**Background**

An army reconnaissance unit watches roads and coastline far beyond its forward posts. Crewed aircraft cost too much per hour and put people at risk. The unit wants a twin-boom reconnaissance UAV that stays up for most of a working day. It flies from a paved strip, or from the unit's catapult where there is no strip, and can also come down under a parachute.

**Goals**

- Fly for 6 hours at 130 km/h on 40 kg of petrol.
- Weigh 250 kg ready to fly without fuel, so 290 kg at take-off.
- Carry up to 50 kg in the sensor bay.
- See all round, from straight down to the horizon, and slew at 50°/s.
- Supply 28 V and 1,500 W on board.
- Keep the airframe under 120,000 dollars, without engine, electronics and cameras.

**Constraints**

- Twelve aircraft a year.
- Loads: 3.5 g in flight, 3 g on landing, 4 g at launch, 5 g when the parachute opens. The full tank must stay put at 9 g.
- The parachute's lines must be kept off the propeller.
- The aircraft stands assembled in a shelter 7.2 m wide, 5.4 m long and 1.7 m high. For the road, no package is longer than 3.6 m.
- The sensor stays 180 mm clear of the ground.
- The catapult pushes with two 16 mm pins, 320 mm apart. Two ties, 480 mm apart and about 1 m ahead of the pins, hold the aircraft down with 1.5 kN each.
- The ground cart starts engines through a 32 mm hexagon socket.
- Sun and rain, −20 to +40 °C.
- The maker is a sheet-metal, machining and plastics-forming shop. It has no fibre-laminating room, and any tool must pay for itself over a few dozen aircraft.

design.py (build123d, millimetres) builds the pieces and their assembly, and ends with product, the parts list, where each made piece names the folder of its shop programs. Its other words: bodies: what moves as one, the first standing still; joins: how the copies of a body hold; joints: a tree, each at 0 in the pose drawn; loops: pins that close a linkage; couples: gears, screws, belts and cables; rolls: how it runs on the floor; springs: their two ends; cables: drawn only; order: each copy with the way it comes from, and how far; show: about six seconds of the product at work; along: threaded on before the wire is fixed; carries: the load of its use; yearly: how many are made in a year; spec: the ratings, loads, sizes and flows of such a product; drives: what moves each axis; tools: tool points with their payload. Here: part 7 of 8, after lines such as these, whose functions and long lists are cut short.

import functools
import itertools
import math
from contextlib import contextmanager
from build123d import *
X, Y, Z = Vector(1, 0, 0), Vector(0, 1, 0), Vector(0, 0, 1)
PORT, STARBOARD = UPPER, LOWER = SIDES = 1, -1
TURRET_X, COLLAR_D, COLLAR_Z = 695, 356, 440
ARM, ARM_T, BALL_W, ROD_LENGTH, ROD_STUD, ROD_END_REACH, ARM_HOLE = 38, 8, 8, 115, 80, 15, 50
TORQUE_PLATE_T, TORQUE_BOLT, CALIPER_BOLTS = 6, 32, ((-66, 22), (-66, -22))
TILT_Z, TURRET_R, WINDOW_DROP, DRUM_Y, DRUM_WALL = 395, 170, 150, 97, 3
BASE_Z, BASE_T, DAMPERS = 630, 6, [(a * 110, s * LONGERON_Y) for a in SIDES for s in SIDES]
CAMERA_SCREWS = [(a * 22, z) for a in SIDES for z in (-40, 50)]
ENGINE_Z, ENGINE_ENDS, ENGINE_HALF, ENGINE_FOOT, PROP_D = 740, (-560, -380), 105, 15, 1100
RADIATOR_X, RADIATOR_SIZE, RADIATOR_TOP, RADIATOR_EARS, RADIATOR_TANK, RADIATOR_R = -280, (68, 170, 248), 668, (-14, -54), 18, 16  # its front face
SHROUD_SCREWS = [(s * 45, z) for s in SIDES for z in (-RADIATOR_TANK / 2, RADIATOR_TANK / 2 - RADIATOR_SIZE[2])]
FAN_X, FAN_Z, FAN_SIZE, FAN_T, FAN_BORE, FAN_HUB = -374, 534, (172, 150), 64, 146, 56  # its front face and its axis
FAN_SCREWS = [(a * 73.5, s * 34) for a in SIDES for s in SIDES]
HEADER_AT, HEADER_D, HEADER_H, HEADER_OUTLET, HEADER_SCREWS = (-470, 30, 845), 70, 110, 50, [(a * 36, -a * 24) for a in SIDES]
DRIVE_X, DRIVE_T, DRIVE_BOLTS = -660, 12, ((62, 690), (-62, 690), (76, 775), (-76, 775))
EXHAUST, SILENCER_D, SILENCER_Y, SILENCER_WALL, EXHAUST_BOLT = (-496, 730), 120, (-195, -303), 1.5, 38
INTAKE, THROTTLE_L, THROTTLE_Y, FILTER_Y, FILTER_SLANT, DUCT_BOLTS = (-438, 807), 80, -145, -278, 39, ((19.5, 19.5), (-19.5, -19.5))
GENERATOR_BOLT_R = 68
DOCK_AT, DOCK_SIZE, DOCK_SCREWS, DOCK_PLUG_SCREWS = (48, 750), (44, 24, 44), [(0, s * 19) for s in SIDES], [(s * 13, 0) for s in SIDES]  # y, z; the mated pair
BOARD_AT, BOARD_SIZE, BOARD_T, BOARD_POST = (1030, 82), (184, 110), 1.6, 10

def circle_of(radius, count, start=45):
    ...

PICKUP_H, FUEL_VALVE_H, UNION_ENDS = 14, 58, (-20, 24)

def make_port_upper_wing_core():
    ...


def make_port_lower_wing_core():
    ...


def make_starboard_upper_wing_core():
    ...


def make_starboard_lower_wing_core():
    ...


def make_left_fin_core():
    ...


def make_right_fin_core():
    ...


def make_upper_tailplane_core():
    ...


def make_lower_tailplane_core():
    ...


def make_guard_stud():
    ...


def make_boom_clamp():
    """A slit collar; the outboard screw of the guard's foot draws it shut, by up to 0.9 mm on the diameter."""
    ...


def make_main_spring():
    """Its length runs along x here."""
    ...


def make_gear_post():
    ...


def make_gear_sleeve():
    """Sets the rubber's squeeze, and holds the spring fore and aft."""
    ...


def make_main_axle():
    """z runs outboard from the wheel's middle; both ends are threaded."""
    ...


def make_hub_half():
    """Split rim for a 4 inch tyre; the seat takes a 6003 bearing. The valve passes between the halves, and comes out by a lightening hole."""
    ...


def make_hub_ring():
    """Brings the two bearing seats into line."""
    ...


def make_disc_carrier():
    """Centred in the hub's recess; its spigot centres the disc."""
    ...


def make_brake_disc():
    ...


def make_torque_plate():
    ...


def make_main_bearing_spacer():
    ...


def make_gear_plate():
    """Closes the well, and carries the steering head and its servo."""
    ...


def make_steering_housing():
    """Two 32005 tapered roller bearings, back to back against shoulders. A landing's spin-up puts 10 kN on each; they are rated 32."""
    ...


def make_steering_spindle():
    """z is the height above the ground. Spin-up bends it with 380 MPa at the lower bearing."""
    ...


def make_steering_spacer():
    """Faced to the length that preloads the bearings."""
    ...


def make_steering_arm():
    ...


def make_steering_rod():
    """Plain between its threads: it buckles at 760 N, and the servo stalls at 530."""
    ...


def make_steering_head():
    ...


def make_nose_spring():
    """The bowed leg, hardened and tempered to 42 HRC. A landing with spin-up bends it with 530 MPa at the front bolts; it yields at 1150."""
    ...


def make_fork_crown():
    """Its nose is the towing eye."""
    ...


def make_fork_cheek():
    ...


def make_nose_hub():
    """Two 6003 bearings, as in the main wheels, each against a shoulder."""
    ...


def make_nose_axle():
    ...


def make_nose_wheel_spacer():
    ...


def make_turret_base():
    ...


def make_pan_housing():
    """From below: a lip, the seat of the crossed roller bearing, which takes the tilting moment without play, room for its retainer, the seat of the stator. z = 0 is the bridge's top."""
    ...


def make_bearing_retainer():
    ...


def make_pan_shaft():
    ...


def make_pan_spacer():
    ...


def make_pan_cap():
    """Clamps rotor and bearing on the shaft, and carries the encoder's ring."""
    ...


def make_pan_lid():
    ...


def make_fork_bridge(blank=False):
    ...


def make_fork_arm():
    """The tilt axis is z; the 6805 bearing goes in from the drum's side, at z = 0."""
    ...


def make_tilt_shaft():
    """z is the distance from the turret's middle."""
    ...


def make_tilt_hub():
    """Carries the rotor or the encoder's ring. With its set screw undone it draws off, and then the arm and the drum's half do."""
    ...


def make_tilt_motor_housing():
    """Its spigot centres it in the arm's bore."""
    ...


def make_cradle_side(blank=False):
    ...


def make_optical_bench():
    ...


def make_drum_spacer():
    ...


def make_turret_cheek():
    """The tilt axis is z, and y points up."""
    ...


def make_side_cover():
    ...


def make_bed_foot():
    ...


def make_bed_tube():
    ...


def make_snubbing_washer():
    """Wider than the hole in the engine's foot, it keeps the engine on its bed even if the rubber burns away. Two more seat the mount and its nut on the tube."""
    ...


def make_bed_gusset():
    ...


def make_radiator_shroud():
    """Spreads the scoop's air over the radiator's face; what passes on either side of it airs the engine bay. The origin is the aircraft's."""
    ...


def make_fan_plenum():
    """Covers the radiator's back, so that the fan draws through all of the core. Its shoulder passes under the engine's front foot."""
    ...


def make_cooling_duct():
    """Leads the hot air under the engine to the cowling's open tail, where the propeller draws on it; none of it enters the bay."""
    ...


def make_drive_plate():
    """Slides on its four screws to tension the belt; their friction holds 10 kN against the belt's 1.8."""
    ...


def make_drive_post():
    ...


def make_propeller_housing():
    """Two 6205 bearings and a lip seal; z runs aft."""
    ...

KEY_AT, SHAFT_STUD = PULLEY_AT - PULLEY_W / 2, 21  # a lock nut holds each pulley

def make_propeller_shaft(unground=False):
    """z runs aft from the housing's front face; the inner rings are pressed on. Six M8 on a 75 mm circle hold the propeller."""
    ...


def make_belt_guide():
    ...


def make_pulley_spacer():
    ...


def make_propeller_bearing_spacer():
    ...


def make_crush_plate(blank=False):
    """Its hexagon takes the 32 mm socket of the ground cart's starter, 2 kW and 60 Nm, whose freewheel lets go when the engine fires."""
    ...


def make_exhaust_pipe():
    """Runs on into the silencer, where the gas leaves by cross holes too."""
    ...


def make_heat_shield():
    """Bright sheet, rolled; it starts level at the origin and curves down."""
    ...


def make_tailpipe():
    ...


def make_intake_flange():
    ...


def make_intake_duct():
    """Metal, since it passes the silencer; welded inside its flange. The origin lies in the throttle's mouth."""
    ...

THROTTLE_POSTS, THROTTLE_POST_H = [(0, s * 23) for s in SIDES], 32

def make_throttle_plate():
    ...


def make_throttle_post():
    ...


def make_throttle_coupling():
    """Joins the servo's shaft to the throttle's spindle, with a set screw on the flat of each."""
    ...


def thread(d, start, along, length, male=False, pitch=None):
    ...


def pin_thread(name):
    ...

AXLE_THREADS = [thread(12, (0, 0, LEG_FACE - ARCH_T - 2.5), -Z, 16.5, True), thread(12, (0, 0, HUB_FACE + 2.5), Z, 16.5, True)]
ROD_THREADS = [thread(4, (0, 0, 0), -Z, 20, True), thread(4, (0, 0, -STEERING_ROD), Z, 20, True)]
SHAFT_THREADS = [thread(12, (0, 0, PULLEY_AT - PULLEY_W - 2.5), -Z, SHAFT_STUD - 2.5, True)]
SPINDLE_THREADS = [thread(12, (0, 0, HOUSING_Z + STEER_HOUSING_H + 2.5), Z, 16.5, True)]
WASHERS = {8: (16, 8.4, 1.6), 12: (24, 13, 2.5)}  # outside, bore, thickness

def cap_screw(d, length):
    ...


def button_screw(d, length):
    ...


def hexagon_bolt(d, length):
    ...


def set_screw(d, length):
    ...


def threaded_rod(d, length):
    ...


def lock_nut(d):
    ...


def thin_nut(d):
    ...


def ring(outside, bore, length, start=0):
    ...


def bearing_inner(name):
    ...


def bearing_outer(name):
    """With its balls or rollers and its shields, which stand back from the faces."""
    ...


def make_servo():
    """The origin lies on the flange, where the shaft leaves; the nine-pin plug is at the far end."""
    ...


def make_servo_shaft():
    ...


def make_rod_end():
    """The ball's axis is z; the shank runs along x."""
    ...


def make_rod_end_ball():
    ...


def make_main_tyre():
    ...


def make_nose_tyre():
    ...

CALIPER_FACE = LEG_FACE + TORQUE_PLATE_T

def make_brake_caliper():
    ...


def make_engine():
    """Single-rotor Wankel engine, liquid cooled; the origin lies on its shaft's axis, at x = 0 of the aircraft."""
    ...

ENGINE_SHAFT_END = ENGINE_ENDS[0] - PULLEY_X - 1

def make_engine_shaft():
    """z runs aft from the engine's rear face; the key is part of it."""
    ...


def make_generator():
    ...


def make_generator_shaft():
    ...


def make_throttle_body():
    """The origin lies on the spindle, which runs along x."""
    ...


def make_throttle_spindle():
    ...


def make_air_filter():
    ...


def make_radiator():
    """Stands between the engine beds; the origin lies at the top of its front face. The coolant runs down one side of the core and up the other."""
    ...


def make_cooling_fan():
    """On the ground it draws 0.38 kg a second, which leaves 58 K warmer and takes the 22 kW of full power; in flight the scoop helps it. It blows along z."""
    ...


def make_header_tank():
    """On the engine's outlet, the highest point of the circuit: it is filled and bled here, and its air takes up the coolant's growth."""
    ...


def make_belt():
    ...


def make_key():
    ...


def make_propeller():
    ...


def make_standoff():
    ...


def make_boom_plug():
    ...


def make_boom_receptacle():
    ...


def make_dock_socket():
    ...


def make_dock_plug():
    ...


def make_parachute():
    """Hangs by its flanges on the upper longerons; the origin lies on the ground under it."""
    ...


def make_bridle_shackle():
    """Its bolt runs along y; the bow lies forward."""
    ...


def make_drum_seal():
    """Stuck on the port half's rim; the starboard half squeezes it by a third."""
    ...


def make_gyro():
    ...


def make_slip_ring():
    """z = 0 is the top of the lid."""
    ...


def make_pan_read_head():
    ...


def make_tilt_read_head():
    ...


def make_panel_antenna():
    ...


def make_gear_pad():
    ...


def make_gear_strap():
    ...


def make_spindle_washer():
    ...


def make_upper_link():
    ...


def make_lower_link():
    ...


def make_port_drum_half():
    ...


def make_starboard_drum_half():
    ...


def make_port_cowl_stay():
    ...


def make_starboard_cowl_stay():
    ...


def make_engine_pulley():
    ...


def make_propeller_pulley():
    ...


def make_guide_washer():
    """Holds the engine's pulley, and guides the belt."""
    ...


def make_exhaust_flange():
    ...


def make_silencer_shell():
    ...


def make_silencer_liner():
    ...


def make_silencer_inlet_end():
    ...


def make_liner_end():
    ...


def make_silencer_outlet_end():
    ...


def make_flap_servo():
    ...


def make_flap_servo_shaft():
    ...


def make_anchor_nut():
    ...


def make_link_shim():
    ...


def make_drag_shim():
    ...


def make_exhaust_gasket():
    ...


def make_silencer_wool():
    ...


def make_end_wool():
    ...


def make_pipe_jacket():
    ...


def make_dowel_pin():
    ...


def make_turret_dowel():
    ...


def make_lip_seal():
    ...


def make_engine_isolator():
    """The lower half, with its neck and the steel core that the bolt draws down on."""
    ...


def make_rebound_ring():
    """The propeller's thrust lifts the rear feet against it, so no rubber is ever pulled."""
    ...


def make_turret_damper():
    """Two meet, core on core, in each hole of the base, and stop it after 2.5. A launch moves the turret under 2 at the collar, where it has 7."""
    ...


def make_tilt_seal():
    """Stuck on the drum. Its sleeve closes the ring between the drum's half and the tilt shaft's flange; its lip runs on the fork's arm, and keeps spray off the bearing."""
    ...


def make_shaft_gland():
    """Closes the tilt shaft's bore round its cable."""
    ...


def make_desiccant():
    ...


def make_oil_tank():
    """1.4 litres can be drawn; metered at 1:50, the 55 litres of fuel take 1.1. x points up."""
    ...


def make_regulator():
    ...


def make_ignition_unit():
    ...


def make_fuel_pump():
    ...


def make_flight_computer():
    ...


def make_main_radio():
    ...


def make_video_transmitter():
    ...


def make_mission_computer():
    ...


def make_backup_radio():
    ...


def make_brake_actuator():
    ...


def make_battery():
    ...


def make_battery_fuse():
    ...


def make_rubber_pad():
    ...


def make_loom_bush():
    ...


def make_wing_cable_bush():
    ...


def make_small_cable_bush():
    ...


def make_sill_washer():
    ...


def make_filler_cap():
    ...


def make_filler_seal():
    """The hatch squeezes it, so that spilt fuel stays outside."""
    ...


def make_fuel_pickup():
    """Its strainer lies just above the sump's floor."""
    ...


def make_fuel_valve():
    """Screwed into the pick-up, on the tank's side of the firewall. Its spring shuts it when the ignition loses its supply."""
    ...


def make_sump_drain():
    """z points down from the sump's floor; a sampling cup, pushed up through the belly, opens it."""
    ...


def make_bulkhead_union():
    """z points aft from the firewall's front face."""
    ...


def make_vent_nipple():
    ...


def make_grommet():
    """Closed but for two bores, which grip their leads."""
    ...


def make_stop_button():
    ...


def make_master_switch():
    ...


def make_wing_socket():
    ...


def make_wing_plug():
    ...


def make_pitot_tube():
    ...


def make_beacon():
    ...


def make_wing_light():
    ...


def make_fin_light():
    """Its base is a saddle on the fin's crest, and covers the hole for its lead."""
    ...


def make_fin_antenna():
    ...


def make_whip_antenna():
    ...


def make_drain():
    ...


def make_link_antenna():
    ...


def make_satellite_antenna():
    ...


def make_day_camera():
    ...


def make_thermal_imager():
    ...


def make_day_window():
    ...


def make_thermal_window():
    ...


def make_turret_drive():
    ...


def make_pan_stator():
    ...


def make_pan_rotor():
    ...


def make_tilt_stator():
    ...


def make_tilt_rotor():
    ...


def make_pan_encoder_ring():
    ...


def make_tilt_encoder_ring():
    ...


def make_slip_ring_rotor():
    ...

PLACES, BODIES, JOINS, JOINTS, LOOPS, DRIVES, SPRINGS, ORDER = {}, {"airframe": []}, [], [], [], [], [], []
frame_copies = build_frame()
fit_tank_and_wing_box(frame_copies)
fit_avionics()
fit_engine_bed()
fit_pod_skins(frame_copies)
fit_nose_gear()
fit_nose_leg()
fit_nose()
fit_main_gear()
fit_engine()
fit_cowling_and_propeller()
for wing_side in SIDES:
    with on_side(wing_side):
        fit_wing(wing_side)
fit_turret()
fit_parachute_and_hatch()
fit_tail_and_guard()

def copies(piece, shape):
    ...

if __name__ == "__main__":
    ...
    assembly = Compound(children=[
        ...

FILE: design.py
        *copies("Guard stud", make_guard_stud()),  # Guard stud
        *copies("Boom clamp", make_boom_clamp()),  # Boom clamp
        *copies("Main spring", make_main_spring()),  # Main spring
        *copies("Gear pad", make_gear_pad()),  # Gear pad
        *copies("Gear strap", make_gear_strap()),  # Gear strap
        *copies("Gear post", make_gear_post()),  # Gear post
        *copies("Gear sleeve", make_gear_sleeve()),  # Gear sleeve
        *copies("Main axle", make_main_axle()),  # Main axle
        *copies("Hub half", make_hub_half()),  # Hub half
        *copies("Hub ring", make_hub_ring()),  # Hub ring
        *copies("Disc carrier", make_disc_carrier()),  # Disc carrier
        *copies("Brake disc", make_brake_disc()),  # Brake disc
        *copies("Torque plate", make_torque_plate()),  # Torque plate
        *copies("Main bearing spacer", make_main_bearing_spacer()),  # Main bearing spacer
        *copies("Gear plate", make_gear_plate()),  # Gear plate
        *copies("Steering housing", make_steering_housing()),  # Steering housing
        *copies("Steering spindle", make_steering_spindle()),  # Steering spindle
        *copies("Spindle washer", make_spindle_washer()),  # Spindle washer
        *copies("Steering spacer", make_steering_spacer()),  # Steering spacer
        *copies("Steering arm", make_steering_arm()),  # Steering arm
        *copies("Steering rod", make_steering_rod()),  # Steering rod
        *copies("Steering head", make_steering_head()),  # Steering head
        *copies("Nose spring", make_nose_spring()),  # Nose spring
        *copies("Fork crown", make_fork_crown()),  # Fork crown
        *copies("Fork cheek", make_fork_cheek()),  # Fork cheek
        *copies("Upper link", make_upper_link()),  # Upper link
        *copies("Lower link", make_lower_link()),  # Lower link
        *copies("Nose hub", make_nose_hub()),  # Nose hub
        *copies("Nose axle", make_nose_axle()),  # Nose axle
        *copies("Nose wheel spacer", make_nose_wheel_spacer()),  # Nose wheel spacer
        *copies("Turret base", make_turret_base()),  # Turret base
        *copies("Pan housing", make_pan_housing()),  # Pan housing
        *copies("Bearing retainer", make_bearing_retainer()),  # Bearing retainer
        *copies("Pan shaft", make_pan_shaft()),  # Pan shaft
        *copies("Pan spacer", make_pan_spacer()),  # Pan spacer
        *copies("Pan cap", make_pan_cap()),  # Pan cap
        *copies("Pan lid", make_pan_lid()),  # Pan lid
        *copies("Fork bridge", make_fork_bridge()),  # Fork bridge
        *copies("Fork arm", make_fork_arm()),  # Fork arm
        *copies("Tilt shaft", make_tilt_shaft()),  # Tilt shaft
        *copies("Tilt hub", make_tilt_hub()),  # Tilt hub
        *copies("Tilt motor housing", make_tilt_motor_housing()),  # Tilt motor housing
        *copies("Cradle side", make_cradle_side()),  # Cradle side
        *copies("Optical bench", make_optical_bench()),  # Optical bench
        *copies("Port drum half", make_port_drum_half()),  # Port drum half
        *copies("Starboard drum half", make_starboard_drum_half()),  # Starboard drum half
        *copies("Drum spacer", make_drum_spacer()),  # Drum spacer
        *copies("Turret cheek", make_turret_cheek()),  # Turret cheek
        *copies("Side cover", make_side_cover()),  # Side cover
        *copies("Bed foot", make_bed_foot()),  # Bed foot
        *copies("Bed tube", make_bed_tube()),  # Bed tube
        *copies("Bed gusset", make_bed_gusset()),  # Bed gusset
        *copies("Snubbing washer", make_snubbing_washer()),  # Snubbing washer
        *copies("Port cowl stay", make_port_cowl_stay()),  # Port cowl stay
        *copies("Starboard cowl stay", make_starboard_cowl_stay()),  # Starboard cowl stay
        *copies("Radiator shroud", make_radiator_shroud()),  # Radiator shroud
        *copies("Fan plenum", make_fan_plenum()),  # Fan plenum
        *copies("Cooling duct", make_cooling_duct()),  # Cooling duct
        *copies("Drive plate", make_drive_plate()),  # Drive plate
        *copies("Drive post", make_drive_post()),  # Drive post
        *copies("Propeller housing", make_propeller_housing()),  # Propeller housing
        *copies("Propeller shaft", make_propeller_shaft()),  # Propeller shaft
        *copies("Guide washer", make_guide_washer()),  # Guide washer
        *copies("Belt guide", make_belt_guide()),  # Belt guide
        *copies("Pulley spacer", make_pulley_spacer()),  # Pulley spacer
        *copies("Propeller bearing spacer", make_propeller_bearing_spacer()),  # Propeller bearing spacer
        *copies("Crush plate", make_crush_plate()),  # Crush plate
        *copies("Exhaust flange", make_exhaust_flange()),  # Exhaust flange
        *copies("Exhaust pipe", make_exhaust_pipe()),  # Exhaust pipe
        *copies("Silencer shell", make_silencer_shell()),  # Silencer shell
        *copies("Silencer liner", make_silencer_liner()),  # Silencer liner
        *copies("Liner end", make_liner_end()),  # Liner end
        *copies("Silencer inlet end", make_silencer_inlet_end()),  # Silencer inlet end
        *copies("Silencer outlet end", make_silencer_outlet_end()),  # Silencer outlet end
        *copies("Tailpipe", make_tailpipe()),  # Tailpipe
        *copies("Heat shield", make_heat_shield()),  # Heat shield
        *copies("Intake duct", make_intake_duct()),  # Intake duct
        *copies("Intake flange", make_intake_flange()),  # Intake flange
        *copies("Throttle plate", make_throttle_plate()),  # Throttle plate
        *copies("Throttle post", make_throttle_post()),  # Throttle post
        *copies("Throttle coupling", make_throttle_coupling()),  # Throttle coupling
        *copies("Servo", make_servo()),  # Servo
        *copies("Servo shaft", make_servo_shaft()),  # Servo shaft
        *copies("Flap servo", make_flap_servo()),  # Flap servo
        *copies("Flap servo shaft", make_flap_servo_shaft()),  # Flap servo shaft
        *copies("Anchor nut", make_anchor_nut()),  # Anchor nut
        *copies("Link shim", make_link_shim()),  # Link shim
        *copies("Drag shim", make_drag_shim()),  # Drag shim
        *copies("Rod end", make_rod_end()),  # Rod end
        *copies("Rod end ball", make_rod_end_ball()),  # Rod end ball
        *copies("Main tyre", make_main_tyre()),  # Main tyre
        *copies("Nose tyre", make_nose_tyre()),  # Nose tyre
        *copies("Brake caliper", make_brake_caliper()),  # Brake caliper
        *copies("Engine", make_engine()),  # Engine
        *copies("Engine shaft", make_engine_shaft()),  # Engine shaft
        *copies("Exhaust gasket", make_exhaust_gasket()),  # Exhaust gasket
        *copies("Silencer wool", make_silencer_wool()),  # Silencer wool
        *copies("End wool", make_end_wool()),  # End wool
        *copies("Pipe jacket", make_pipe_jacket()),  # Pipe jacket
        *copies("Generator", make_generator()),  # Generator
        *copies("Generator shaft", make_generator_shaft()),  # Generator shaft
        *copies("Throttle body", make_throttle_body()),  # Throttle body
        *copies("Throttle spindle", make_throttle_spindle()),  # Throttle spindle
        *copies("Air filter", make_air_filter()),  # Air filter
        *copies("Radiator", make_radiator()),  # Radiator
        *copies("Propeller pulley", make_propeller_pulley()),  # Propeller pulley
        *copies("Engine pulley", make_engine_pulley()),  # Engine pulley
        *copies("Cooling fan", make_cooling_fan()),  # Cooling fan
        *copies("Header tank", make_header_tank()),  # Header tank
        *copies("Belt", make_belt()),  # Belt
        *copies("Key", make_key()),  # Key
        *copies("Dowel pin", make_dowel_pin()),  # Dowel pin
        *copies("Turret dowel", make_turret_dowel()),  # Turret dowel
        *copies("Lip seal", make_lip_seal()),  # Lip seal
        *copies("Propeller", make_propeller()),  # Propeller
        *copies("Engine isolator", make_engine_isolator()),  # Engine isolator
        *copies("Rebound ring", make_rebound_ring()),  # Rebound ring
        *copies("Turret damper", make_turret_damper()),  # Turret damper
        *copies("Oil tank", make_oil_tank()),  # Oil tank
        *copies("Regulator", make_regulator()),  # Regulator
        *copies("Ignition unit", make_ignition_unit()),  # Ignition unit
        *copies("Fuel pump", make_fuel_pump()),  # Fuel pump
        *copies("Flight computer", make_flight_computer()),  # Flight computer
        *copies("Main radio", make_main_radio()),  # Main radio
        *copies("Video transmitter", make_video_transmitter()),  # Video transmitter
        *copies("Mission computer", make_mission_computer()),  # Mission computer
        *copies("Backup radio", make_backup_radio()),  # Backup radio
        *copies("Brake actuator", make_brake_actuator()),  # Brake actuator
        *copies("Battery", make_battery()),  # Battery
        *copies("Battery fuse", make_battery_fuse()),  # Battery fuse
        *copies("Standoff", make_standoff()),  # Standoff
        *copies("Dock socket", make_dock_socket()),  # Dock socket
        *copies("Dock plug", make_dock_plug()),  # Dock plug
        *copies("Parachute", make_parachute()),  # Parachute
        *copies("Bridle shackle", make_bridle_shackle()),  # Bridle shackle
        *copies("Rubber pad", make_rubber_pad()),  # Rubber pad
        *copies("Loom bush", make_loom_bush()),  # Loom bush
        *copies("Wing cable bush", make_wing_cable_bush()),  # Wing cable bush
        *copies("Small cable bush", make_small_cable_bush()),  # Small cable bush
        *copies("Sill washer", make_sill_washer()),  # Sill washer
        *copies("Filler cap", make_filler_cap()),  # Filler cap
        *copies("Filler seal", make_filler_seal()),  # Filler seal
        *copies("Fuel pickup", make_fuel_pickup()),  # Fuel pickup
        *copies("Fuel valve", make_fuel_valve()),  # Fuel valve
        *copies("Sump drain", make_sump_drain()),  # Sump drain
        *copies("Bulkhead union", make_bulkhead_union()),  # Bulkhead union
        *copies("Vent nipple", make_vent_nipple()),  # Vent nipple
        *copies("Grommet", make_grommet()),  # Grommet
        *copies("Stop button", make_stop_button()),  # Stop button
        *copies("Master switch", make_master_switch()),  # Master switch
        *copies("Wing socket", make_wing_socket()),  # Wing socket
        *copies("Wing plug", make_wing_plug()),  # Wing plug
        *copies("Boom receptacle", make_boom_receptacle()),  # Boom receptacle
        *copies("Boom plug", make_boom_plug()),  # Boom plug
        *copies("Pitot tube", make_pitot_tube()),  # Pitot tube
        *copies("Beacon", make_beacon()),  # Beacon
        *copies("Wing light", make_wing_light()),  # Wing light
        *copies("Fin light", make_fin_light()),  # Fin light
        *copies("Fin antenna", make_fin_antenna()),  # Fin antenna
        *copies("Whip antenna", make_whip_antenna()),  # Whip antenna
        *copies("Drain", make_drain()),  # Drain
        *copies("Link antenna", make_link_antenna()),  # Link antenna
        *copies("Panel antenna", make_panel_antenna()),  # Panel antenna
        *copies("Satellite antenna", make_satellite_antenna()),  # Satellite antenna
        *copies("Day camera", make_day_camera()),  # Day camera
        *copies("Thermal imager", make_thermal_imager()),  # Thermal imager
        *copies("Day window", make_day_window()),  # Day window
        *copies("Thermal window", make_thermal_window()),  # Thermal window
        *copies("Drum seal", make_drum_seal()),  # Drum seal
        *copies("Tilt seal", make_tilt_seal()),  # Tilt seal
        *copies("Shaft gland", make_shaft_gland()),  # Shaft gland
        *copies("Desiccant", make_desiccant()),  # Desiccant
        *copies("Port upper wing core", make_port_upper_wing_core()),  # Port upper wing core
        *copies("Port lower wing core", make_port_lower_wing_core()),  # Port lower wing core
        *copies("Left fin core", make_left_fin_core()),  # Left fin core
        *copies("Starboard upper wing core", make_starboard_upper_wing_core()),  # Starboard upper wing core
        *copies("Starboard lower wing core", make_starboard_lower_wing_core()),  # Starboard lower wing core
        *copies("Right fin core", make_right_fin_core()),  # Right fin core
        *copies("Upper tailplane core", make_upper_tailplane_core()),  # Upper tailplane core
        *copies("Lower tailplane core", make_lower_tailplane_core()),  # Lower tailplane core
        *copies("Gyro", make_gyro()),  # Gyro
        *copies("Turret drive", make_turret_drive()),  # Turret drive
        *copies("Pan stator", make_pan_stator()),  # Pan stator
        *copies("Pan rotor", make_pan_rotor()),  # Pan rotor
        *copies("Tilt stator", make_tilt_stator()),  # Tilt stator
        *copies("Tilt rotor", make_tilt_rotor()),  # Tilt rotor
        *copies("Pan encoder ring", make_pan_encoder_ring()),  # Pan encoder ring
        *copies("Pan read head", make_pan_read_head()),  # Pan read head
        *copies("Tilt encoder ring", make_tilt_encoder_ring()),  # Tilt encoder ring
        *copies("Tilt read head", make_tilt_read_head()),  # Tilt read head
        *copies("Slip ring", make_slip_ring()),  # Slip ring
        *copies("Slip ring rotor", make_slip_ring_rotor()),  # Slip ring rotor
        *copies("Bearing 6003 inner ring", bearing_inner("6003")),  # Bearing 6003 inner ring
        *copies("Bearing 6003 outer ring", bearing_outer("6003")),  # Bearing 6003 outer ring
        *copies("Bearing 32005 inner ring", bearing_inner("32005")),  # Bearing 32005 inner ring
        *copies("Bearing 32005 outer ring", bearing_outer("32005")),  # Bearing 32005 outer ring
        *copies("Bearing 6205 inner ring", bearing_inner("6205")),  # Bearing 6205 inner ring
        *copies("Bearing 6205 outer ring", bearing_outer("6205")),  # Bearing 6205 outer ring
        *copies("Bearing 6805 inner ring", bearing_inner("6805")),  # Bearing 6805 inner ring
        *copies("Bearing 6805 outer ring", bearing_outer("6805")),  # Bearing 6805 outer ring
        *copies("Bearing SX011814 inner ring", bearing_inner("SX011814")),  # Bearing SX011814 inner ring
        *copies("Bearing SX011814 outer ring", bearing_outer("SX011814")),  # Bearing SX011814 outer ring
        *copies("Bolt M8x25", hexagon_bolt(8, 25)),  # Bolt M8x25
        *copies("Button screw M3x8", button_screw(3, 8)),  # Button screw M3x8
        *copies("Button screw M4x12", button_screw(4, 12)),  # Button screw M4x12
        *copies("Insert M4x6", ring(5, 4, 6, -6)),  # Insert M4x6
        *copies("Nut M5", lock_nut(5)),  # Nut M5
        *copies("Nut M6", lock_nut(6)),  # Nut M6
        *copies("Nut M8", lock_nut(8)),  # Nut M8
        *copies("Nut M10", lock_nut(10)),  # Nut M10
        *copies("Nut M12", lock_nut(12)),  # Nut M12
        *copies("Screw M3x10", cap_screw(3, 10)),  # Screw M3x10
        *copies("Screw M4x8", cap_screw(4, 8)),  # Screw M4x8
        *copies("Screw M4x12", cap_screw(4, 12)),  # Screw M4x12
        *copies("Screw M4x14", cap_screw(4, 14)),  # Screw M4x14
        *copies("Screw M4x25", cap_screw(4, 25)),  # Screw M4x25
        *copies("Screw M4x40", cap_screw(4, 40)),  # Screw M4x40
        *copies("Screw M4x55", cap_screw(4, 55)),  # Screw M4x55
        *copies("Screw M5x20", cap_screw(5, 20)),  # Screw M5x20
        *copies("Screw M5x25", cap_screw(5, 25)),  # Screw M5x25
        *copies("Screw M5x45", cap_screw(5, 45)),  # Screw M5x45
        *copies("Screw M5x80", cap_screw(5, 80)),  # Screw M5x80
        *copies("Screw M6x20", cap_screw(6, 20)),  # Screw M6x20
        *copies("Screw M6x25", cap_screw(6, 25)),  # Screw M6x25
        *copies("Screw M6x35", cap_screw(6, 35)),  # Screw M6x35
        *copies("Screw M6x60", cap_screw(6, 60)),  # Screw M6x60
        *copies("Screw M6x70", cap_screw(6, 70)),  # Screw M6x70
        *copies("Screw M6x90", cap_screw(6, 90)),  # Screw M6x90
        *copies("Screw M6x100", cap_screw(6, 100)),  # Screw M6x100
        *copies("Screw M8x30", cap_screw(8, 30)),  # Screw M8x30
        *copies("Screw M8x45", cap_screw(8, 45)),  # Screw M8x45
        *copies("Screw M8x90", cap_screw(8, 90)),  # Screw M8x90
        *copies("Screw M8x130", cap_screw(8, 130)),  # Screw M8x130
        *copies("Screw M10x45", cap_screw(10, 45)),  # Screw M10x45
        *copies("Screw M10x110", cap_screw(10, 110)),  # Screw M10x110
        *copies("Set screw M4x6", set_screw(4, 6)),  # Set screw M4x6
        *copies("Thin nut M4", thin_nut(4)),  # Thin nut M4
        *copies("Thin nut M12", thin_nut(12)),  # Thin nut M12
        *copies("Thin nut M16", thin_nut(16)),  # Thin nut M16
        *copies("Threaded rod M4x80", threaded_rod(4, ROD_STUD)),  # Threaded rod M4x80
        *copies("Washer M8", ring(*WASHERS[8])),  # Washer M8
        *copies("Washer M12", ring(*WASHERS[12])),  # Washer M12
        *copies("Wave washer M16", ring(30, 17, 0.5)),  # Wave washer M16
    ])


def made(folder, material, finish, **words):
    return {"folder": folder, "material": material, "finish": finish, **words}


def bought(name, finish, grams, **words):
    return {"bought": name, "finish": finish, "grams": grams, **words}


def pour_foam(grams):
    return bought(f"two-part rigid polyurethane pour foam, 48 kg/m3 in place, a charge of {grams} g", "#d8c890 plastic", grams, material="foam")


def tapped(d, spots, along, length):
    return [thread(d, at, along, length) for at in spots]


GREY, DARK, BLACK, WHITE = "#7d97aa paint", "#3a3f46 paint", "#1e2024 paint", "#e6e8ea paint"
SKIN, ALUMINIUM, ALLOY, STAINLESS, STEEL = "PC-ABS", "aluminium 6061-T6", "aluminium 7075-T6", "stainless steel 304", "alloy steel 42CrMo4"
SERVO = "brushless servo actuator 28 V 2 A, 5 Nm, with gearbox and position sensor"
FLAP_SERVO = "brushless servo actuator 28 V 2 A, 10 Nm, with gearbox and position sensor"
GENERATOR = "flange generator 28 V 1500 W"
ENGINE = "Wankel petrol motor 294 cm3, 37 kW at 8000 rpm"
ENGINE_THREADS = (tapped(8, [(ENGINE_ENDS[0], y, z - ENGINE_Z) for y, z in DRIVE_BOLTS], X, 20)
                  + tapped(6, [(HEADER_AT[0] + x, HEADER_AT[1] + y, HEADER_AT[2] - ENGINE_Z) for x, y in HEADER_SCREWS], -Z, 17)
                  + tapped(6, [(ENGINE_ENDS[1], y, z) for y, z in circle_of(GENERATOR_BOLT_R, 4)], -X, 16)
                  + tapped(8, [(EXHAUST[0], -ENGINE_HALF, EXHAUST[1] - ENGINE_Z + a * EXHAUST_BOLT) for a in SIDES], Y, 21)
                  + tapped(5, [(INTAKE[0] + x, -ENGINE_HALF, INTAKE[1] - ENGINE_Z - z) for x, z in DUCT_BOLTS], Y, 14))
THROTTLE_THREADS = tapped(5, [(x, -THROTTLE_L / 2, z) for x, z in DUCT_BOLTS], Y, 16) + tapped(5, [(30, y, 0) for _, y in THROTTLE_POSTS], -X, 10)
RADIATOR_THREADS = tapped(4, [(0, *at) for at in SHROUD_SCREWS], -X, 10) + tapped(4, [(-RADIATOR_SIZE[0], *at) for at in SHROUD_SCREWS], X, 10)
FAN_THREADS = tapped(4, [(*at, 0) for at in FAN_SCREWS], Z, 10) + tapped(4, [(*at, FAN_T) for at in FAN_SCREWS], -Z, 10)
CAMERA_THREADS = tapped(4, [(0, y, z) for y, z in CAMERA_SCREWS], X, 10)

product = {
    "name": "Reconnaissance aircraft",
    "yearly": 12,
    "pieces": {
        "Port side": made("port_side", SKIN, GREY),
        "Starboard side": made("starboard_side", SKIN, GREY),
        "Port nose half": made("port_nose_half", SKIN, GREY),
        "Starboard nose half": made("starboard_nose_half", SKIN, GREY),
        "Hatch": made("hatch", SKIN, GREY),
        "Parachute lid": made("parachute_lid", SKIN, GREY),
        "Port cowling": made("port_cowling", SKIN, GREY, inside=BLACK),
        "Starboard cowling": made("starboard_cowling", SKIN, GREY, inside=BLACK),
        "Cowling lap": made("cowling_lap", "PA12", GREY),
        "Gear doubler": made("gear_doubler", SKIN, GREY),
        "Port upper wing skin": made("port_upper_wing_skin", SKIN, GREY),
        "Port lower wing skin": made("port_lower_wing_skin", SKIN, GREY),
        "Starboard upper wing skin": made("starboard_upper_wing_skin", SKIN, GREY),
        "Starboard lower wing skin": made("starboard_lower_wing_skin", SKIN, GREY),
        "Flap skin A": made("flap_skin_a", SKIN, GREY),
        "Flap skin B": made("flap_skin_b", SKIN, GREY),
        "Aileron skin A": made("aileron_skin_a", SKIN, GREY),
        "Aileron skin B": made("aileron_skin_b", SKIN, GREY),
        "Port fin inner skin": made("port_fin_inner_skin", SKIN, GREY),
        "Port fin outer skin": made("port_fin_outer_skin", SKIN, GREY),
        "Starboard fin inner skin": made("starboard_fin_inner_skin", SKIN, GREY),
        "Starboard fin outer skin": made("starboard_fin_outer_skin", SKIN, GREY),
        "Rudder skin": made("rudder_skin", SKIN, GREY),
        "Rudder horn skin": made("rudder_horn_skin", SKIN, GREY),
        "Elevator skin": made("elevator_skin", SKIN, GREY),
        "Elevator horn skin": made("elevator_horn_skin", SKIN, GREY),
        "Upper tailplane skin": made("upper_tailplane_skin", SKIN, GREY),
        "Lower tailplane skin": made("lower_tailplane_skin", SKIN, GREY),
        "Upper root panel": made("upper_root_panel", SKIN, GREY),
        "Lower root panel": made("lower_root_panel", SKIN, GREY),
        "Upper tip panel": made("upper_tip_panel", SKIN, GREY),
        "Lower tip panel": made("lower_tip_panel", SKIN, GREY),
        "Cowl frame": made("cowl_frame", ALUMINIUM, "aluminium"),
        "Firewall": made("firewall", STAINLESS, "stainless steel"),
        "Rear frame": made("rear_frame", ALUMINIUM, "aluminium"),
        "Gear frame": made("gear_frame", ALUMINIUM, "aluminium"),
        "Drag frame": made("drag_frame", ALUMINIUM, "aluminium"),
        "Main frame": made("main_frame", ALUMINIUM, "aluminium"),
        "Tank frame": made("tank_frame", ALUMINIUM, "aluminium"),
        "Joint frame": made("joint_frame", ALUMINIUM, "aluminium"),
        "Lug frame": made("lug_frame", ALUMINIUM, "aluminium"),
        "Radio frame": made("radio_frame", ALUMINIUM, "aluminium"),
        "Steering frame": made("steering_frame", ALUMINIUM, "aluminium"),
        "Battery frame": made("battery_frame", ALUMINIUM, "aluminium"),
        "Keel": made("keel", ALUMINIUM, "aluminium"),
        "Longeron": made("longeron", ALUMINIUM, "aluminium"),
        "Tank beam": made("tank_beam", ALUMINIUM, "aluminium"),
        "Tank post": made("tank_post", ALUMINIUM, "aluminium"),
        "Nose keel": made("nose_keel", ALUMINIUM, "aluminium"),
        "Floor beam": made("floor_beam", ALUMINIUM, "aluminium"),
        "Sill": made("sill", ALUMINIUM, "aluminium"),
        "Engine brace": made("engine_brace", ALUMINIUM, "aluminium"),
        "Wing brace": made("wing_brace", ALUMINIUM, "aluminium"),
        "Bridle brace": made("bridle_brace", ALUMINIUM, GREY),
        "Tank brace": made("tank_brace", ALUMINIUM, "aluminium"),
        "Bay brace": made("bay_brace", ALUMINIUM, "aluminium"),
        "Nose brace": made("nose_brace", ALUMINIUM, "aluminium"),
        "Belly cover": made("belly_cover", ALUMINIUM, GREY),
        "Belly post": made("belly_post", ALUMINIUM, "aluminium"),
        "Rear tray": made("rear_tray", ALUMINIUM, "aluminium"),
        "Middle tray": made("middle_tray", ALUMINIUM, "aluminium"),
        "Front tray": made("front_tray", ALUMINIUM, "aluminium"),
        "Power board": made("power_board", "FR4", "green"),
        "Trim plate": made("trim_plate", "mild steel S235", DARK),
        "Dock bracket": made("dock_bracket", "PA12", "grey plastic"),
        "Tank": made("tank", "HDPE", "#e8e4d4 plastic"),
        "Tank strap": made("tank_strap", ALUMINIUM, "aluminium"),
        "Catapult lug": made("catapult_lug", ALLOY, GREY),
        "Lug spacer": made("lug_spacer", ALUMINIUM, GREY),
        "Retaining washer": made("retaining_washer", STAINLESS, GREY),
        "Bridle cap": made("bridle_cap", ALUMINIUM, GREY),
        "Mast foot": made("mast_foot", "PA12", GREY),
        "Mast": made("mast", ALUMINIUM, GREY),
        "Cap base": made("cap_base", "PA12", WHITE),
        "Antenna cap": made("antenna_cap", "PA12", WHITE),
        "Panel radome": made("panel_radome", "PA12", DARK),
        "Satellite dome": made("satellite_dome", "PA12", GREY),
        "Main spar": made("main_spar", ALLOY, "aluminium"),
        "Drag spar": made("drag_spar", ALLOY, "aluminium"),
        "Flap web": made("flap_web", ALUMINIUM, GREY),
        "Aileron web": made("aileron_web", ALUMINIUM, GREY),
        "Torque tube": made("torque_tube", ALUMINIUM, GREY),
        "Rear socket web": made("rear_socket_web", ALUMINIUM, GREY),
        "Front socket web": made("front_socket_web", ALUMINIUM, GREY),
        "Root rib": made("root_rib", ALUMINIUM, GREY),
        "Boom rib": made("boom_rib", ALUMINIUM, GREY),
        "Flap rib": made("flap_rib", ALUMINIUM, GREY),
        "First rib": made("first_rib", ALUMINIUM, GREY),
        "Second rib": made("second_rib", ALUMINIUM, "aluminium"),
        "Third rib": made("third_rib", ALUMINIUM, "aluminium"),
        "Fourth rib": made("fourth_rib", ALUMINIUM, GREY),
        "Fifth rib": made("fifth_rib", ALUMINIUM, "aluminium"),
        "Sixth rib": made("sixth_rib", ALUMINIUM, "aluminium"),
        "Hinge rib": made("hinge_rib", ALUMINIUM, GREY),
        "Aileron rib": made("aileron_rib", ALUMINIUM, GREY),
        "Tip rib": made("tip_rib", ALUMINIUM, GREY),
        "Flap inner rib": made("flap_inner_rib", ALUMINIUM, GREY),
        "Flap middle rib": made("flap_middle_rib", ALUMINIUM, GREY),
        "Flap outer rib": made("flap_outer_rib", ALUMINIUM, "aluminium"),
        "Aileron inner rib": made("aileron_inner_rib", ALUMINIUM, GREY),
        "Aileron outer rib": made("aileron_outer_rib", ALUMINIUM, "aluminium"),
        "Flap horn": made("flap_horn", ALUMINIUM, GREY),
        "Aileron horn": made("aileron_horn", ALUMINIUM, GREY),
        "Flap spar": made("flap_spar", SKIN, "grey plastic"),
        "Aileron spar": made("aileron_spar", SKIN, "grey plastic"),
        "Hinge bush": made("hinge_bush", "phosphor bronze", "bronze"),

        "Hinge spring": made("hinge_spring", STAINLESS, "stainless steel"),
        "Wing hinge rod": made("wing_hinge_rod", STAINLESS, "stainless steel"),
        "Rudder hinge rod": made("rudder_hinge_rod", STAINLESS, "stainless steel"),
        "Elevator hinge rod": made("elevator_hinge_rod", STAINLESS, "stainless steel"),
        "Servo arm": made("servo_arm", ALLOY, "aluminium"),
        "Flap arm": made("flap_arm", ALLOY, "aluminium"),
        "Port flap fairing": made("port_flap_fairing", "PA12", GREY),
        "Starboard flap fairing": made("starboard_flap_fairing", "PA12", GREY),
        "Port aileron fairing": made("port_aileron_fairing", "PA12", GREY),
        "Starboard aileron fairing": made("starboard_aileron_fairing", "PA12", GREY),
        "Port rudder fairing": made("port_rudder_fairing", "PA12", GREY),
        "Starboard rudder fairing": made("starboard_rudder_fairing", "PA12", GREY),
        "Elevator fairing": made("elevator_fairing", "PA12", GREY),
        "Centre plate": made("centre_plate", ALLOY, "aluminium"),
        "Box spacer": made("box_spacer", ALUMINIUM, "aluminium"),
        "Drag tie": made("drag_tie", ALLOY, "aluminium"),
        "Tie spacer": made("tie_spacer", ALUMINIUM, "aluminium"),
        "Inner wing pin": made("inner_wing_pin", STEEL, "zinc steel", threads=[pin_thread("inner")]),
        "Outer wing pin": made("outer_wing_pin", STEEL, "zinc steel", threads=[pin_thread("outer")]),
        "Drag wing pin": made("drag_wing_pin", STEEL, "zinc steel", threads=[pin_thread("drag")]),
        "Main pin washer": made("main_pin_washer", STAINLESS, "stainless steel"),
        "Drag pin washer": made("drag_pin_washer", STAINLESS, "stainless steel"),
        "Boom socket": made("boom_socket", ALUMINIUM, GREY),
        "Socket cap": made("socket_cap", ALUMINIUM, "aluminium"),
        "Socket bush": made("socket_bush", ALUMINIUM, GREY),
        "Boom": made("boom", ALUMINIUM, GREY),
        "Boom nose": made("boom_nose", ALUMINIUM, "aluminium"),
        "Boom collar": made("boom_collar", ALUMINIUM, "aluminium"),
        "Tail bush": made("tail_bush", ALUMINIUM, "aluminium"),
        "Fin bottom rib": made("fin_bottom_rib", ALUMINIUM, GREY),
        "Fin servo rib": made("fin_servo_rib", ALUMINIUM, "aluminium"),
        "Fin middle rib": made("fin_middle_rib", ALUMINIUM, "aluminium"),
        "Fin top rib": made("fin_top_rib", ALUMINIUM, GREY),
        "Rear fin spar": made("rear_fin_spar", ALUMINIUM, "aluminium"),
        "Main fin spar": made("main_fin_spar", ALUMINIUM, "aluminium"),
        "Tail end rib": made("tail_end_rib", ALUMINIUM, GREY),
        "Tail horn": made("tail_horn", ALUMINIUM, GREY),
        "Elevator spar": made("elevator_spar", SKIN, "grey plastic"),
        "Rudder tip": made("rudder_tip", "PA12", GREY),
        "Tailplane rib": made("tailplane_rib", ALUMINIUM, GREY),
        "Tailplane servo rib": made("tailplane_servo_rib", ALUMINIUM, GREY),
        "Tailplane end rib": made("tailplane_end_rib", ALUMINIUM, GREY),
        "Tail spar": made("tail_spar", ALUMINIUM, "aluminium"),
        "Tailplane web": made("tailplane_web", SKIN, GREY),
        "Fin web": made("fin_web", SKIN, GREY),
        "Spar plug": made("spar_plug", ALUMINIUM, "aluminium"),
        "Guard leg": made("guard_leg", ALUMINIUM, GREY),
        "Guard shoulder": made("guard_shoulder", ALUMINIUM, GREY),
        "Guard top bar": made("guard_top_bar", ALUMINIUM, GREY),
        "Guard foot": made("guard_foot", ALUMINIUM, GREY),
        "Guard gusset": made("guard_gusset", ALUMINIUM, GREY),
        "Guard stud": made("guard_stud", ALUMINIUM, GREY),
        "Boom clamp": made("boom_clamp", ALUMINIUM, GREY),
        "Main spring": made("main_spring", ALLOY, GREY),
        "Gear pad": made("gear_pad", ALLOY, GREY),
        "Gear strap": made("gear_strap", ALLOY, GREY),
        "Gear post": made("gear_post", ALUMINIUM, GREY),
        "Gear sleeve": made("gear_sleeve", ALLOY, GREY),
        "Main axle": made("main_axle", STEEL, "zinc steel", threads=AXLE_THREADS),
        "Hub half": made("hub_half", ALUMINIUM, "aluminium"),
        "Hub ring": made("hub_ring", ALUMINIUM, "aluminium"),
        "Disc carrier": made("disc_carrier", ALUMINIUM, "aluminium"),
        "Brake disc": made("brake_disc", "stainless steel 420", "stainless steel"),
        "Torque plate": made("torque_plate", ALLOY, "aluminium"),
        "Main bearing spacer": made("main_bearing_spacer", ALUMINIUM, "aluminium"),
        "Gear plate": made("gear_plate", ALUMINIUM, DARK),
        "Steering housing": made("steering_housing", ALUMINIUM, "aluminium"),
        "Steering spindle": made("steering_spindle", STEEL, "zinc steel", threads=SPINDLE_THREADS),
        "Spindle washer": made("spindle_washer", STAINLESS, "stainless steel"),
        "Steering spacer": made("steering_spacer", ALUMINIUM, "aluminium"),
        "Steering arm": made("steering_arm", ALUMINIUM, DARK),
        "Steering rod": made("steering_rod", STAINLESS, "stainless steel", threads=ROD_THREADS),
        "Steering head": made("steering_head", ALUMINIUM, GREY),
        "Nose spring": made("nose_spring", STEEL, GREY),
        "Fork crown": made("fork_crown", ALLOY, GREY),
        "Fork cheek": made("fork_cheek", ALLOY, GREY),
        "Upper link": made("upper_link", ALUMINIUM, GREY),
        "Lower link": made("lower_link", ALUMINIUM, GREY),
        "Nose hub": made("nose_hub", ALUMINIUM, "aluminium"),
        "Nose axle": made("nose_axle", STAINLESS, "stainless steel"),
        "Nose wheel spacer": made("nose_wheel_spacer", ALUMINIUM, "aluminium"),
        "Turret base": made("turret_base", ALUMINIUM, "aluminium"),
        "Pan housing": made("pan_housing", ALUMINIUM, "aluminium"),
        "Bearing retainer": made("bearing_retainer", ALUMINIUM, "aluminium"),
        "Pan shaft": made("pan_shaft", ALUMINIUM, "aluminium"),
        "Pan spacer": made("pan_spacer", ALUMINIUM, "aluminium"),
        "Pan cap": made("pan_cap", ALUMINIUM, "aluminium"),
        "Pan lid": made("pan_lid", ALUMINIUM, "aluminium"),
        "Fork bridge": made("fork_bridge", ALUMINIUM, "aluminium"),
        "Fork arm": made("fork_arm", ALUMINIUM, "aluminium"),
        "Tilt shaft": made("tilt_shaft", ALLOY, "aluminium"),
        "Tilt hub": made("tilt_hub", ALLOY, "aluminium"),
        "Tilt motor housing": made("tilt_motor_housing", ALUMINIUM, "aluminium"),
        "Cradle side": made("cradle_side", ALUMINIUM, "aluminium"),
        "Optical bench": made("optical_bench", ALUMINIUM, "aluminium"),
        "Port drum half": made("port_drum_half", SKIN, GREY),
        "Starboard drum half": made("starboard_drum_half", SKIN, GREY),
        "Drum spacer": made("drum_spacer", ALUMINIUM, "aluminium"),
        "Turret cheek": made("turret_cheek", "PA12", GREY),
        "Side cover": made("side_cover", ALUMINIUM, GREY),
        "Bed foot": made("bed_foot", "mild steel S235", DARK),
        "Bed tube": made("bed_tube", "mild steel S235", DARK),
        "Bed gusset": made("bed_gusset", "mild steel S235", DARK),
        "Snubbing washer": made("snubbing_washer", STAINLESS, "stainless steel"),
        "Port cowl stay": made("port_cowl_stay", "PA12", "grey plastic"),
        "Starboard cowl stay": made("starboard_cowl_stay", "PA12", "grey plastic"),
        "Radiator shroud": made("radiator_shroud", "PA12", "grey plastic"),
        "Fan plenum": made("fan_plenum", "PA12", "grey plastic"),
        "Cooling duct": made("cooling_duct", "PA12", "grey plastic"),
        "Drive plate": made("drive_plate", ALUMINIUM, "aluminium"),
        "Drive post": made("drive_post", ALUMINIUM, "aluminium"),
        "Propeller housing": made("propeller_housing", ALUMINIUM, "aluminium"),
        "Propeller shaft": made("propeller_shaft", STEEL, "zinc steel", threads=SHAFT_THREADS),
        "Guide washer": made("guide_washer", STAINLESS, "stainless steel"),
        "Belt guide": made("belt_guide", STAINLESS, "stainless steel"),
        "Pulley spacer": made("pulley_spacer", STEEL, "zinc steel"),
        "Propeller bearing spacer": made("propeller_bearing_spacer", STEEL, "zinc steel"),
        "Crush plate": made("crush_plate", ALLOY, "aluminium"),
        "Exhaust flange": made("exhaust_flange", STAINLESS, BLACK),
        "Exhaust pipe": made("exhaust_pipe", STAINLESS, BLACK),
        "Silencer shell": made("silencer_shell", STAINLESS, BLACK),
        "Silencer liner": made("silencer_liner", STAINLESS, BLACK),
        "Liner end": made("liner_end", STAINLESS, "stainless steel"),
        "Silencer inlet end": made("silencer_inlet_end", STAINLESS, BLACK),
        "Silencer outlet end": made("silencer_outlet_end", STAINLESS, BLACK),
        "Tailpipe": made("tailpipe", STAINLESS, BLACK),
        "Heat shield": made("heat_shield", STAINLESS, "stainless steel"),
        "Intake duct": made("intake_duct", STAINLESS, "#5d6f7c paint"),
        "Intake flange": made("intake_flange", STAINLESS, "#5d6f7c paint"),
        "Throttle plate": made("throttle_plate", ALUMINIUM, "aluminium"),
        "Throttle post": made("throttle_post", ALUMINIUM, "aluminium"),
        "Throttle coupling": made("throttle_coupling", ALUMINIUM, "aluminium"),
        "Servo": bought(SERVO, "#8a8660 paint", 487),
        "Servo shaft": bought(SERVO, "stainless steel", 13),
        "Flap servo": bought(FLAP_SERVO, "#8a8660 paint", 487),
        "Flap servo shaft": bought(FLAP_SERVO, "stainless steel", 13),
        "Anchor nut": bought("adhesive-bonded anchor nut M3, 25 mm base", "stainless steel", 3.7, threads=tapped(3, [(0, 0, 0)], Z, 5)),
        "Link shim": bought("PTFE washer 6.2 x 12 x 0.5", "white plastic", 0.1),
        "Drag shim": bought("laminated peel shim 10.2 x 26 x 2.5, peeled to fit", "aluminium", 2),
        "Rod end": bought("rod end M4, female", "zinc steel", 9, threads=tapped(4, [(25, 0, 0)], -X, 15)),
        "Rod end ball": bought("rod end M4, female", "steel", 3),
        "Main tyre": bought("tyre 2.80/2.50-4 with inner tube and TR87 valve", "black rubber", 860, material="rubber NR"),
        "Nose tyre": bought("solid tyre 150 x 38", "black rubber", 380, material="rubber NR"),
        "Brake caliper": bought("hydraulic brake caliper", DARK, 220, threads=tapped(6, [(x, y, CALIPER_FACE) for x, y in CALIPER_BOLTS], Z, 16)),
        "Engine": bought(ENGINE, "aluminium", 26400, threads=ENGINE_THREADS),
        "Engine shaft": bought(ENGINE, "steel", 1500, threads=[thread(12, (0, 0, ENGINE_SHAFT_END + 1), Z, SHAFT_STUD, True)]),
        "Exhaust gasket": bought("copper exhaust gasket", "copper", 25),
        "Silencer wool": bought("silica glass wool blanket, 13 thick, for 1000 C", "glass", 60, material="glass"),
        "End wool": bought("silica glass wool ring 40 x 89 x 13, for 1000 C", "glass", 10, material="glass"),
        "Pipe jacket": bought("clip-on exhaust jacket 40 x 60, stainless foil over silica wool, for 1000 C", "stainless steel", 45),
        "Generator": bought(GENERATOR, DARK, 4000),
        "Generator shaft": bought(GENERATOR, "steel", 180),
        "Throttle body": bought("throttle body 36 mm with injector and pressure regulator", "aluminium", 550, threads=THROTTLE_THREADS),
        "Throttle spindle": bought("throttle body 36 mm with injector and pressure regulator", "brass", 40),
        "Air filter": bought("clamp-on air filter 45 mm", "black rubber", 250, material="rubber NBR"),
        "Radiator": bought("two-pass radiator 248 x 170 x 68, with coolant", "aluminium", 4000, threads=RADIATOR_THREADS),
        "Propeller pulley": bought("timing pulley HTD 64-8M-50, hard-anodised aluminium, bore 25 with keyway", "aluminium", 1660),
        "Engine pulley": bought("timing pulley HTD 30-8M-50, hard-anodised aluminium, bore 25 with keyway", "aluminium", 500),
        "Cooling fan": bought("brushless vane-axial fan 172 x 150 x 64 with thermostat, 28 V 16 A, 1400 m3/h at 600 Pa, for 120 C", BLACK, 1200, threads=FAN_THREADS),
        "Header tank": bought("coolant header tank 0.35 l with 1.2 bar filler cap, half full", "aluminium", 480),
        "Belt": bought("carbon-corded toothed belt 688-8M, 50 wide", "black rubber", 200, material="rubber CR"),
        "Key": bought("parallel key DIN 6885 A 8x7x40", "steel", 17),
        "Dowel pin": {"bought": "ISO2338 4x40"},
        "Turret dowel": {"bought": "ISO2338 4x16"},
        "Lip seal": bought("shaft seal 30x52x7", "black rubber", 15, material="rubber FKM"),
        "Propeller": bought("two-blade wooden pusher propeller 1100 mm", "#7a4a32 paint", 2200, material="beech"),
        "Engine isolator": bought("centre-bonded rubber mount 44 mm, 70 Shore, 1.8 kN, for an M10 through bolt", "black rubber", 90),
        "Rebound ring": bought("rubber rebound ring 44 x 16 x 20, 70 Shore", "black rubber", 32, material="rubber CR"),
        "Turret damper": bought("half of a two-piece bonded rubber mount 28 mm for an M6 through bolt, 70 Shore; the pair gives 380 N/mm across and 460 along", "black rubber", 16),
        "Oil tank": bought("oil tank 1.4 l with filler cap and metering pump, filled", "aluminium", 2300),
        "Regulator": bought("rectifier and regulator 28 V 55 A, with a fused 20 A outlet", BLACK, 700),
        "Ignition unit": bought("twin ignition and injection unit 28 V 3 A", BLACK, 900),
        "Fuel pump": bought("fuel pump with filter 28 V 2 A", "aluminium", 700),
        "Flight computer": bought("flight computer with inertial and air-data sensors 28 V 2 A", DARK, 3000),
        "Main radio": bought("data link radio 28 V 4 A", DARK, 2600),
        "Video transmitter": bought("video transmitter 28 V 3 A", DARK, 1800),
        "Mission computer": bought("mission computer and recorder 28 V 4 A", DARK, 6000),
        "Backup radio": bought("UHF command radio 28 V 1 A", DARK, 1500),
        "Brake actuator": bought("twin electric brake master cylinder, one circuit a wheel, 28 V 2 A", "aluminium", 1600),
        "Battery": bought("sealed lead-acid battery 24 V 17 Ah", BLACK, 12000),
        "Battery fuse": bought("fuse holder with a 60 A 32 V bolt-in fuse", BLACK, 60),
        "Standoff": bought("hexagon pillar M3 x 10, male and female", "brass", 2, threads=[thread(3, (0, 0, 0), -Z, 5, True), thread(3, (0, 0, BOARD_POST), -Z, 7)]),
        "Dock socket": bought("blind-mate receptacle, floating: 4 coaxial, 1 air and 4 power ways, 5 A", "aluminium", 80),
        "Dock plug": bought("blind-mate plug: 4 coaxial, 1 air and 4 power ways, 5 A", "aluminium", 70, threads=tapped(4, [(*at, DOCK_SIZE[2]) for at in DOCK_PLUG_SCREWS], -Z, 10)),
        "Parachute": bought("recovery parachute in its container, with ejector and cover release 28 V", "#c8742a plastic", 20000),
        "Bridle shackle": bought("forged D shackle for an M10 bolt, breaks at 40 kN", "stainless steel", 85),
        "Rubber pad": bought("self-adhesive rubber pad 88 x 26 x 6, 60 Shore", "black rubber", 18, material="rubber CR"),
        "Loom bush": bought("cable bush for a 34 mm hole", "black rubber", 3, material="rubber NBR"),
        "Wing cable bush": bought("cable bush for a 20 mm hole", "black rubber", 1, material="rubber NBR"),
        "Small cable bush": bought("cable bush for a 12 mm hole", "black rubber", 0.5, material="rubber NBR"),
        "Sill washer": bought("fibre washer 10 x 4.3 x 1.2", "#8a4a32 plastic", 0.1),
        "Filler cap": bought("expanding rubber filler plug, 36 mm", "black rubber", 45, material="rubber NBR"),
        "Filler seal": bought("rubber ring 47 x 70 x 12", "black rubber", 28, material="rubber NBR"),
        "Fuel pickup": bought("expanding rubber tank plug with pick-up, strainer, level sender and a return port with check valve", "black rubber", 380, material="rubber NBR",
                              threads=tapped(12, [(0, 0, PICKUP_H)], -Z, 12)),
        "Fuel valve": bought("solenoid shut-off valve for petrol, normally closed, 28 V 0.4 A", "brass", 140, threads=[thread(12, (0, 0, 0), -Z, 10, True)]),
        "Sump drain": bought("push-in sump drain valve for petrol, self-closing, in a rubber bush", "black rubber", 20, material="rubber NBR"),
        "Bulkhead union": bought("stainless bulkhead union M12 for fuel hose", "stainless steel", 22, threads=[thread(12, (0, 0, 0), Z, 10, True)]),
        "Vent nipple": bought("push-in vent nipple with roll-over valve, opens at 30 mbar out and 3 mbar in", "black rubber", 5, material="rubber NBR"),
        "Grommet": bought("fire-resistant grommet for a 26 mm hole, bores 8 and 3", "black rubber", 5, material="silicone"),
        "Stop button": bought("latching stop button 16 mm, 28 V 5 A, two poles", "white plastic", 30, threads=[thread(16, (0, 0, 0), -Z, 14, True, 1.5)]),
        "Master switch": bought("latching push switch 12 mm, 28 V 3 A", "white plastic", 15, threads=[thread(12, (0, 0, 0), -Z, 12, True)]),
        "Wing socket": bought("keyed circular connector, 19 poles, 7.5 A", "zinc steel", 30, threads=[thread(16, (0, 0, 0), -Z, 17, True, 1.5)]),
        "Wing plug": bought("keyed circular connector, 19 poles, 7.5 A", "zinc steel", 40),
        "Boom receptacle": bought("keyed blind-mate receptacle, floating, 19 poles, 7.5 A", "zinc steel", 30),
        "Boom plug": bought("keyed blind-mate plug, 19 poles, 7.5 A", "zinc steel", 25),
        "Pitot tube": bought("heated pitot tube 28 V 1 A", DARK, 45),
        "Beacon": bought("LED beacon 28 V 0.5 A", "white plastic", 60),
        "Wing light": bought("LED position light 28 V 0.2 A", "#20303c plastic", 40),
        "Fin light": bought("LED tail light 28 V 0.2 A", "white plastic", 20),
        "Fin antenna": bought("locator beacon with its own cell", DARK, 8),
        "Whip antenna": bought("stub antenna", DARK, 20),
        "Drain": bought("drain fitting", "aluminium", 12),
        "Link antenna": bought("omnidirectional link antenna", "brass", 250),
        "Panel antenna": bought("flat panel antenna", "#3c6e46 plastic", 350),
        "Satellite antenna": bought("GPS patch antenna", "#b0a080 plastic", 40),
        "Day camera": bought("zoom day camera 12 V 1 A", BLACK, 2200, threads=CAMERA_THREADS),
        "Thermal imager": bought("cooled thermal imager 28 V 1.5 A", DARK, 3600, threads=CAMERA_THREADS),
        "Day window": bought("glass window 60 x 3", "clear", 23, material="glass"),
        "Thermal window": bought("germanium window 60 x 3", "#2a2a38 plastic", 48),
        "Drum seal": bought("self-adhesive foam strip 6 x 4.5", "black rubber", 6, material="foam"),
        "Tilt seal": bought("self-adhesive sleeve seal 48 x 50 with a low-friction axial lip", "black rubber", 5, material="rubber NBR"),
        "Shaft gland": bought("sealing plug for a 13 mm bore and a 3 mm cable", "black rubber", 2, material="silicone"),
        "Desiccant": bought("self-adhesive desiccant cartridge 60 x 24 x 14, molecular sieve", "white plastic", 18),
        "Port upper wing core": pour_foam(1020),
        "Port lower wing core": pour_foam(1110),
        "Left fin core": pour_foam(175),
        "Starboard upper wing core": pour_foam(1020),
        "Starboard lower wing core": pour_foam(1110),
        "Right fin core": pour_foam(175),
        "Upper tailplane core": pour_foam(290),
        "Lower tailplane core": pour_foam(280),
        "Gyro": bought("two-axis rate gyro 5 V", BLACK, 60),
        "Turret drive": bought("two-axis servo drive 28 V 10 A", DARK, 450),
        "Pan stator": bought("frameless torque motor 118 mm, 2 Nm, 28 V 4 A", "copper", 750),
        "Pan rotor": bought("frameless torque motor 118 mm, 2 Nm, 28 V 4 A", "steel", 400),
        "Tilt stator": bought("frameless torque motor 70 mm, 0.8 Nm, 28 V 3 A", "copper", 280),
        "Tilt rotor": bought("frameless torque motor 70 mm, 0.8 Nm, 28 V 3 A", "steel", 160),
        "Pan encoder ring": bought("absolute magnetic encoder ring 82 mm", "steel", 60),
        "Pan read head": bought("absolute encoder read head 5 V", BLACK, 15, threads=tapped(3, [(44, s * 9, 0) for s in SIDES], -Z, 9)),
        "Tilt encoder ring": bought("absolute ring encoder 60 mm, 5 V", "steel", 40),
        "Tilt read head": bought("absolute ring encoder 60 mm, 5 V", BLACK, 60),
        "Slip ring": bought("capsule slip ring, 24 ways, 5 A", BLACK, 50),
        "Slip ring rotor": bought("capsule slip ring, 24 ways, 5 A", "brass", 15),
        "Bearing 6003 inner ring": {"bought": "BEARING 6003"},
        "Bearing 6003 outer ring": {"bought": "BEARING 6003"},
        "Bearing 32005 inner ring": bought("sealed tapered roller bearing 32005, 25x47x15", "steel", 50),
        "Bearing 32005 outer ring": bought("sealed tapered roller bearing 32005, 25x47x15", "steel", 65),
        "Bearing 6205 inner ring": {"bought": "BEARING 6205"},
        "Bearing 6205 outer ring": {"bought": "BEARING 6205"},
        "Bearing 6805 inner ring": {"bought": "BEARING 6805"},
        "Bearing 6805 outer ring": {"bought": "BEARING 6805"},
        "Bearing SX011814 inner ring": bought("preloaded crossed roller bearing SX011814, 70x90x10", "steel", 55),
        "Bearing SX011814 outer ring": bought("preloaded crossed roller bearing SX011814, 70x90x10", "steel", 135),
        "Bolt M8x25": {"bought": "ISO4017 M8x25"},
        "Button screw M3x8": {"bought": "ISO7380 M3x8"},
        "Button screw M4x12": {"bought": "ISO7380 M4x12"},
        "Insert M4x6": {"bought": "INSERT M4x6"},
        "Nut M5": {"bought": "ISO7040 M5"},
        "Nut M6": {"bought": "ISO7040 M6"},
        "Nut M8": {"bought": "ISO7040 M8"},
        "Nut M10": {"bought": "ISO7040 M10"},
        "Nut M12": {"bought": "ISO7040 M12"},
        "Screw M3x10": {"bought": "ISO4762 M3x10"},
        "Screw M4x8": {"bought": "ISO4762 M4x8"},
        "Screw M4x12": {"bought": "ISO4762 M4x12"},
        "Screw M4x14": {"bought": "ISO4762 M4x14"},
        "Screw M4x25": {"bought": "ISO4762 M4x25"},
        "Screw M4x40": {"bought": "ISO4762 M4x40"},
        "Screw M4x55": {"bought": "ISO4762 M4x55"},
        "Screw M5x20": {"bought": "ISO4762 M5x20"},
        "Screw M5x25": {"bought": "ISO4762 M5x25"},
        "Screw M5x45": {"bought": "ISO4762 M5x45"},
        "Screw M5x80": {"bought": "ISO4762 M5x80"},
        "Screw M6x20": {"bought": "ISO4762 M6x20"},
        "Screw M6x25": {"bought": "ISO4762 M6x25"},
        "Screw M6x35": {"bought": "ISO4762 M6x35"},
        "Screw M6x60": {"bought": "ISO4762 M6x60"},
        "Screw M6x70": {"bought": "ISO4762 M6x70"},
        "Screw M6x90": {"bought": "ISO4762 M6x90"},
        "Screw M6x100": {"bought": "ISO4762 M6x100"},
        "Screw M8x30": {"bought": "ISO4762 M8x30"},
        "Screw M8x45": {"bought": "ISO4762 M8x45"},
        "Screw M8x90": {"bought": "ISO4762 M8x90"},
        "Screw M8x130": {"bought": "ISO4762 M8x130"},
        "Screw M10x45": {"bought": "ISO4762 M10x45"},
        "Screw M10x110": {"bought": "ISO4762 M10x110"},
        "Set screw M4x6": {"bought": "ISO4026 M4x6"},
        "Thin nut M4": {"bought": "ISO4035 M4"},
        "Thin nut M12": {"bought": "ISO4035 M12"},
        "Thin nut M16": {"bought": "ISO4035 M16x1.5"},
        "Threaded rod M4x80": {"bought": "ROD M4x80"},
        "Washer M8": {"bought": "ISO7089 M8"},
        "Washer M12": {"bought": "ISO7089 M12"},
        "Wave washer M16": {"bought": "DIN137 M16"},
    },
    "bodies": BODIES,
    "joins": JOINS,
    "joints": JOINTS,
    "loops": LOOPS,
    "springs": SPRINGS,
    "couples": [{"follows": "engine shaft", "drive": "propeller", "between": ["Engine pulley-1", "Propeller pulley-1"], "belt": "Belt-1"}],
    "drives": DRIVES,
    "rolls": {"along": [1, 0, 0], "wheels": [["port wheel", "Main tyre-1"], ["starboard wheel", "Main tyre-2"], ["nose wheel", "Nose tyre-1"]]},
    "tools": [{"on": "Turret base-1", "at": [TURRET_X, 0, BASE_Z], "payload_kg": 50}, {"on": "Optical bench-1", "at": [TURRET_X, 0, TILT_Z], "payload_kg": 5.8}],
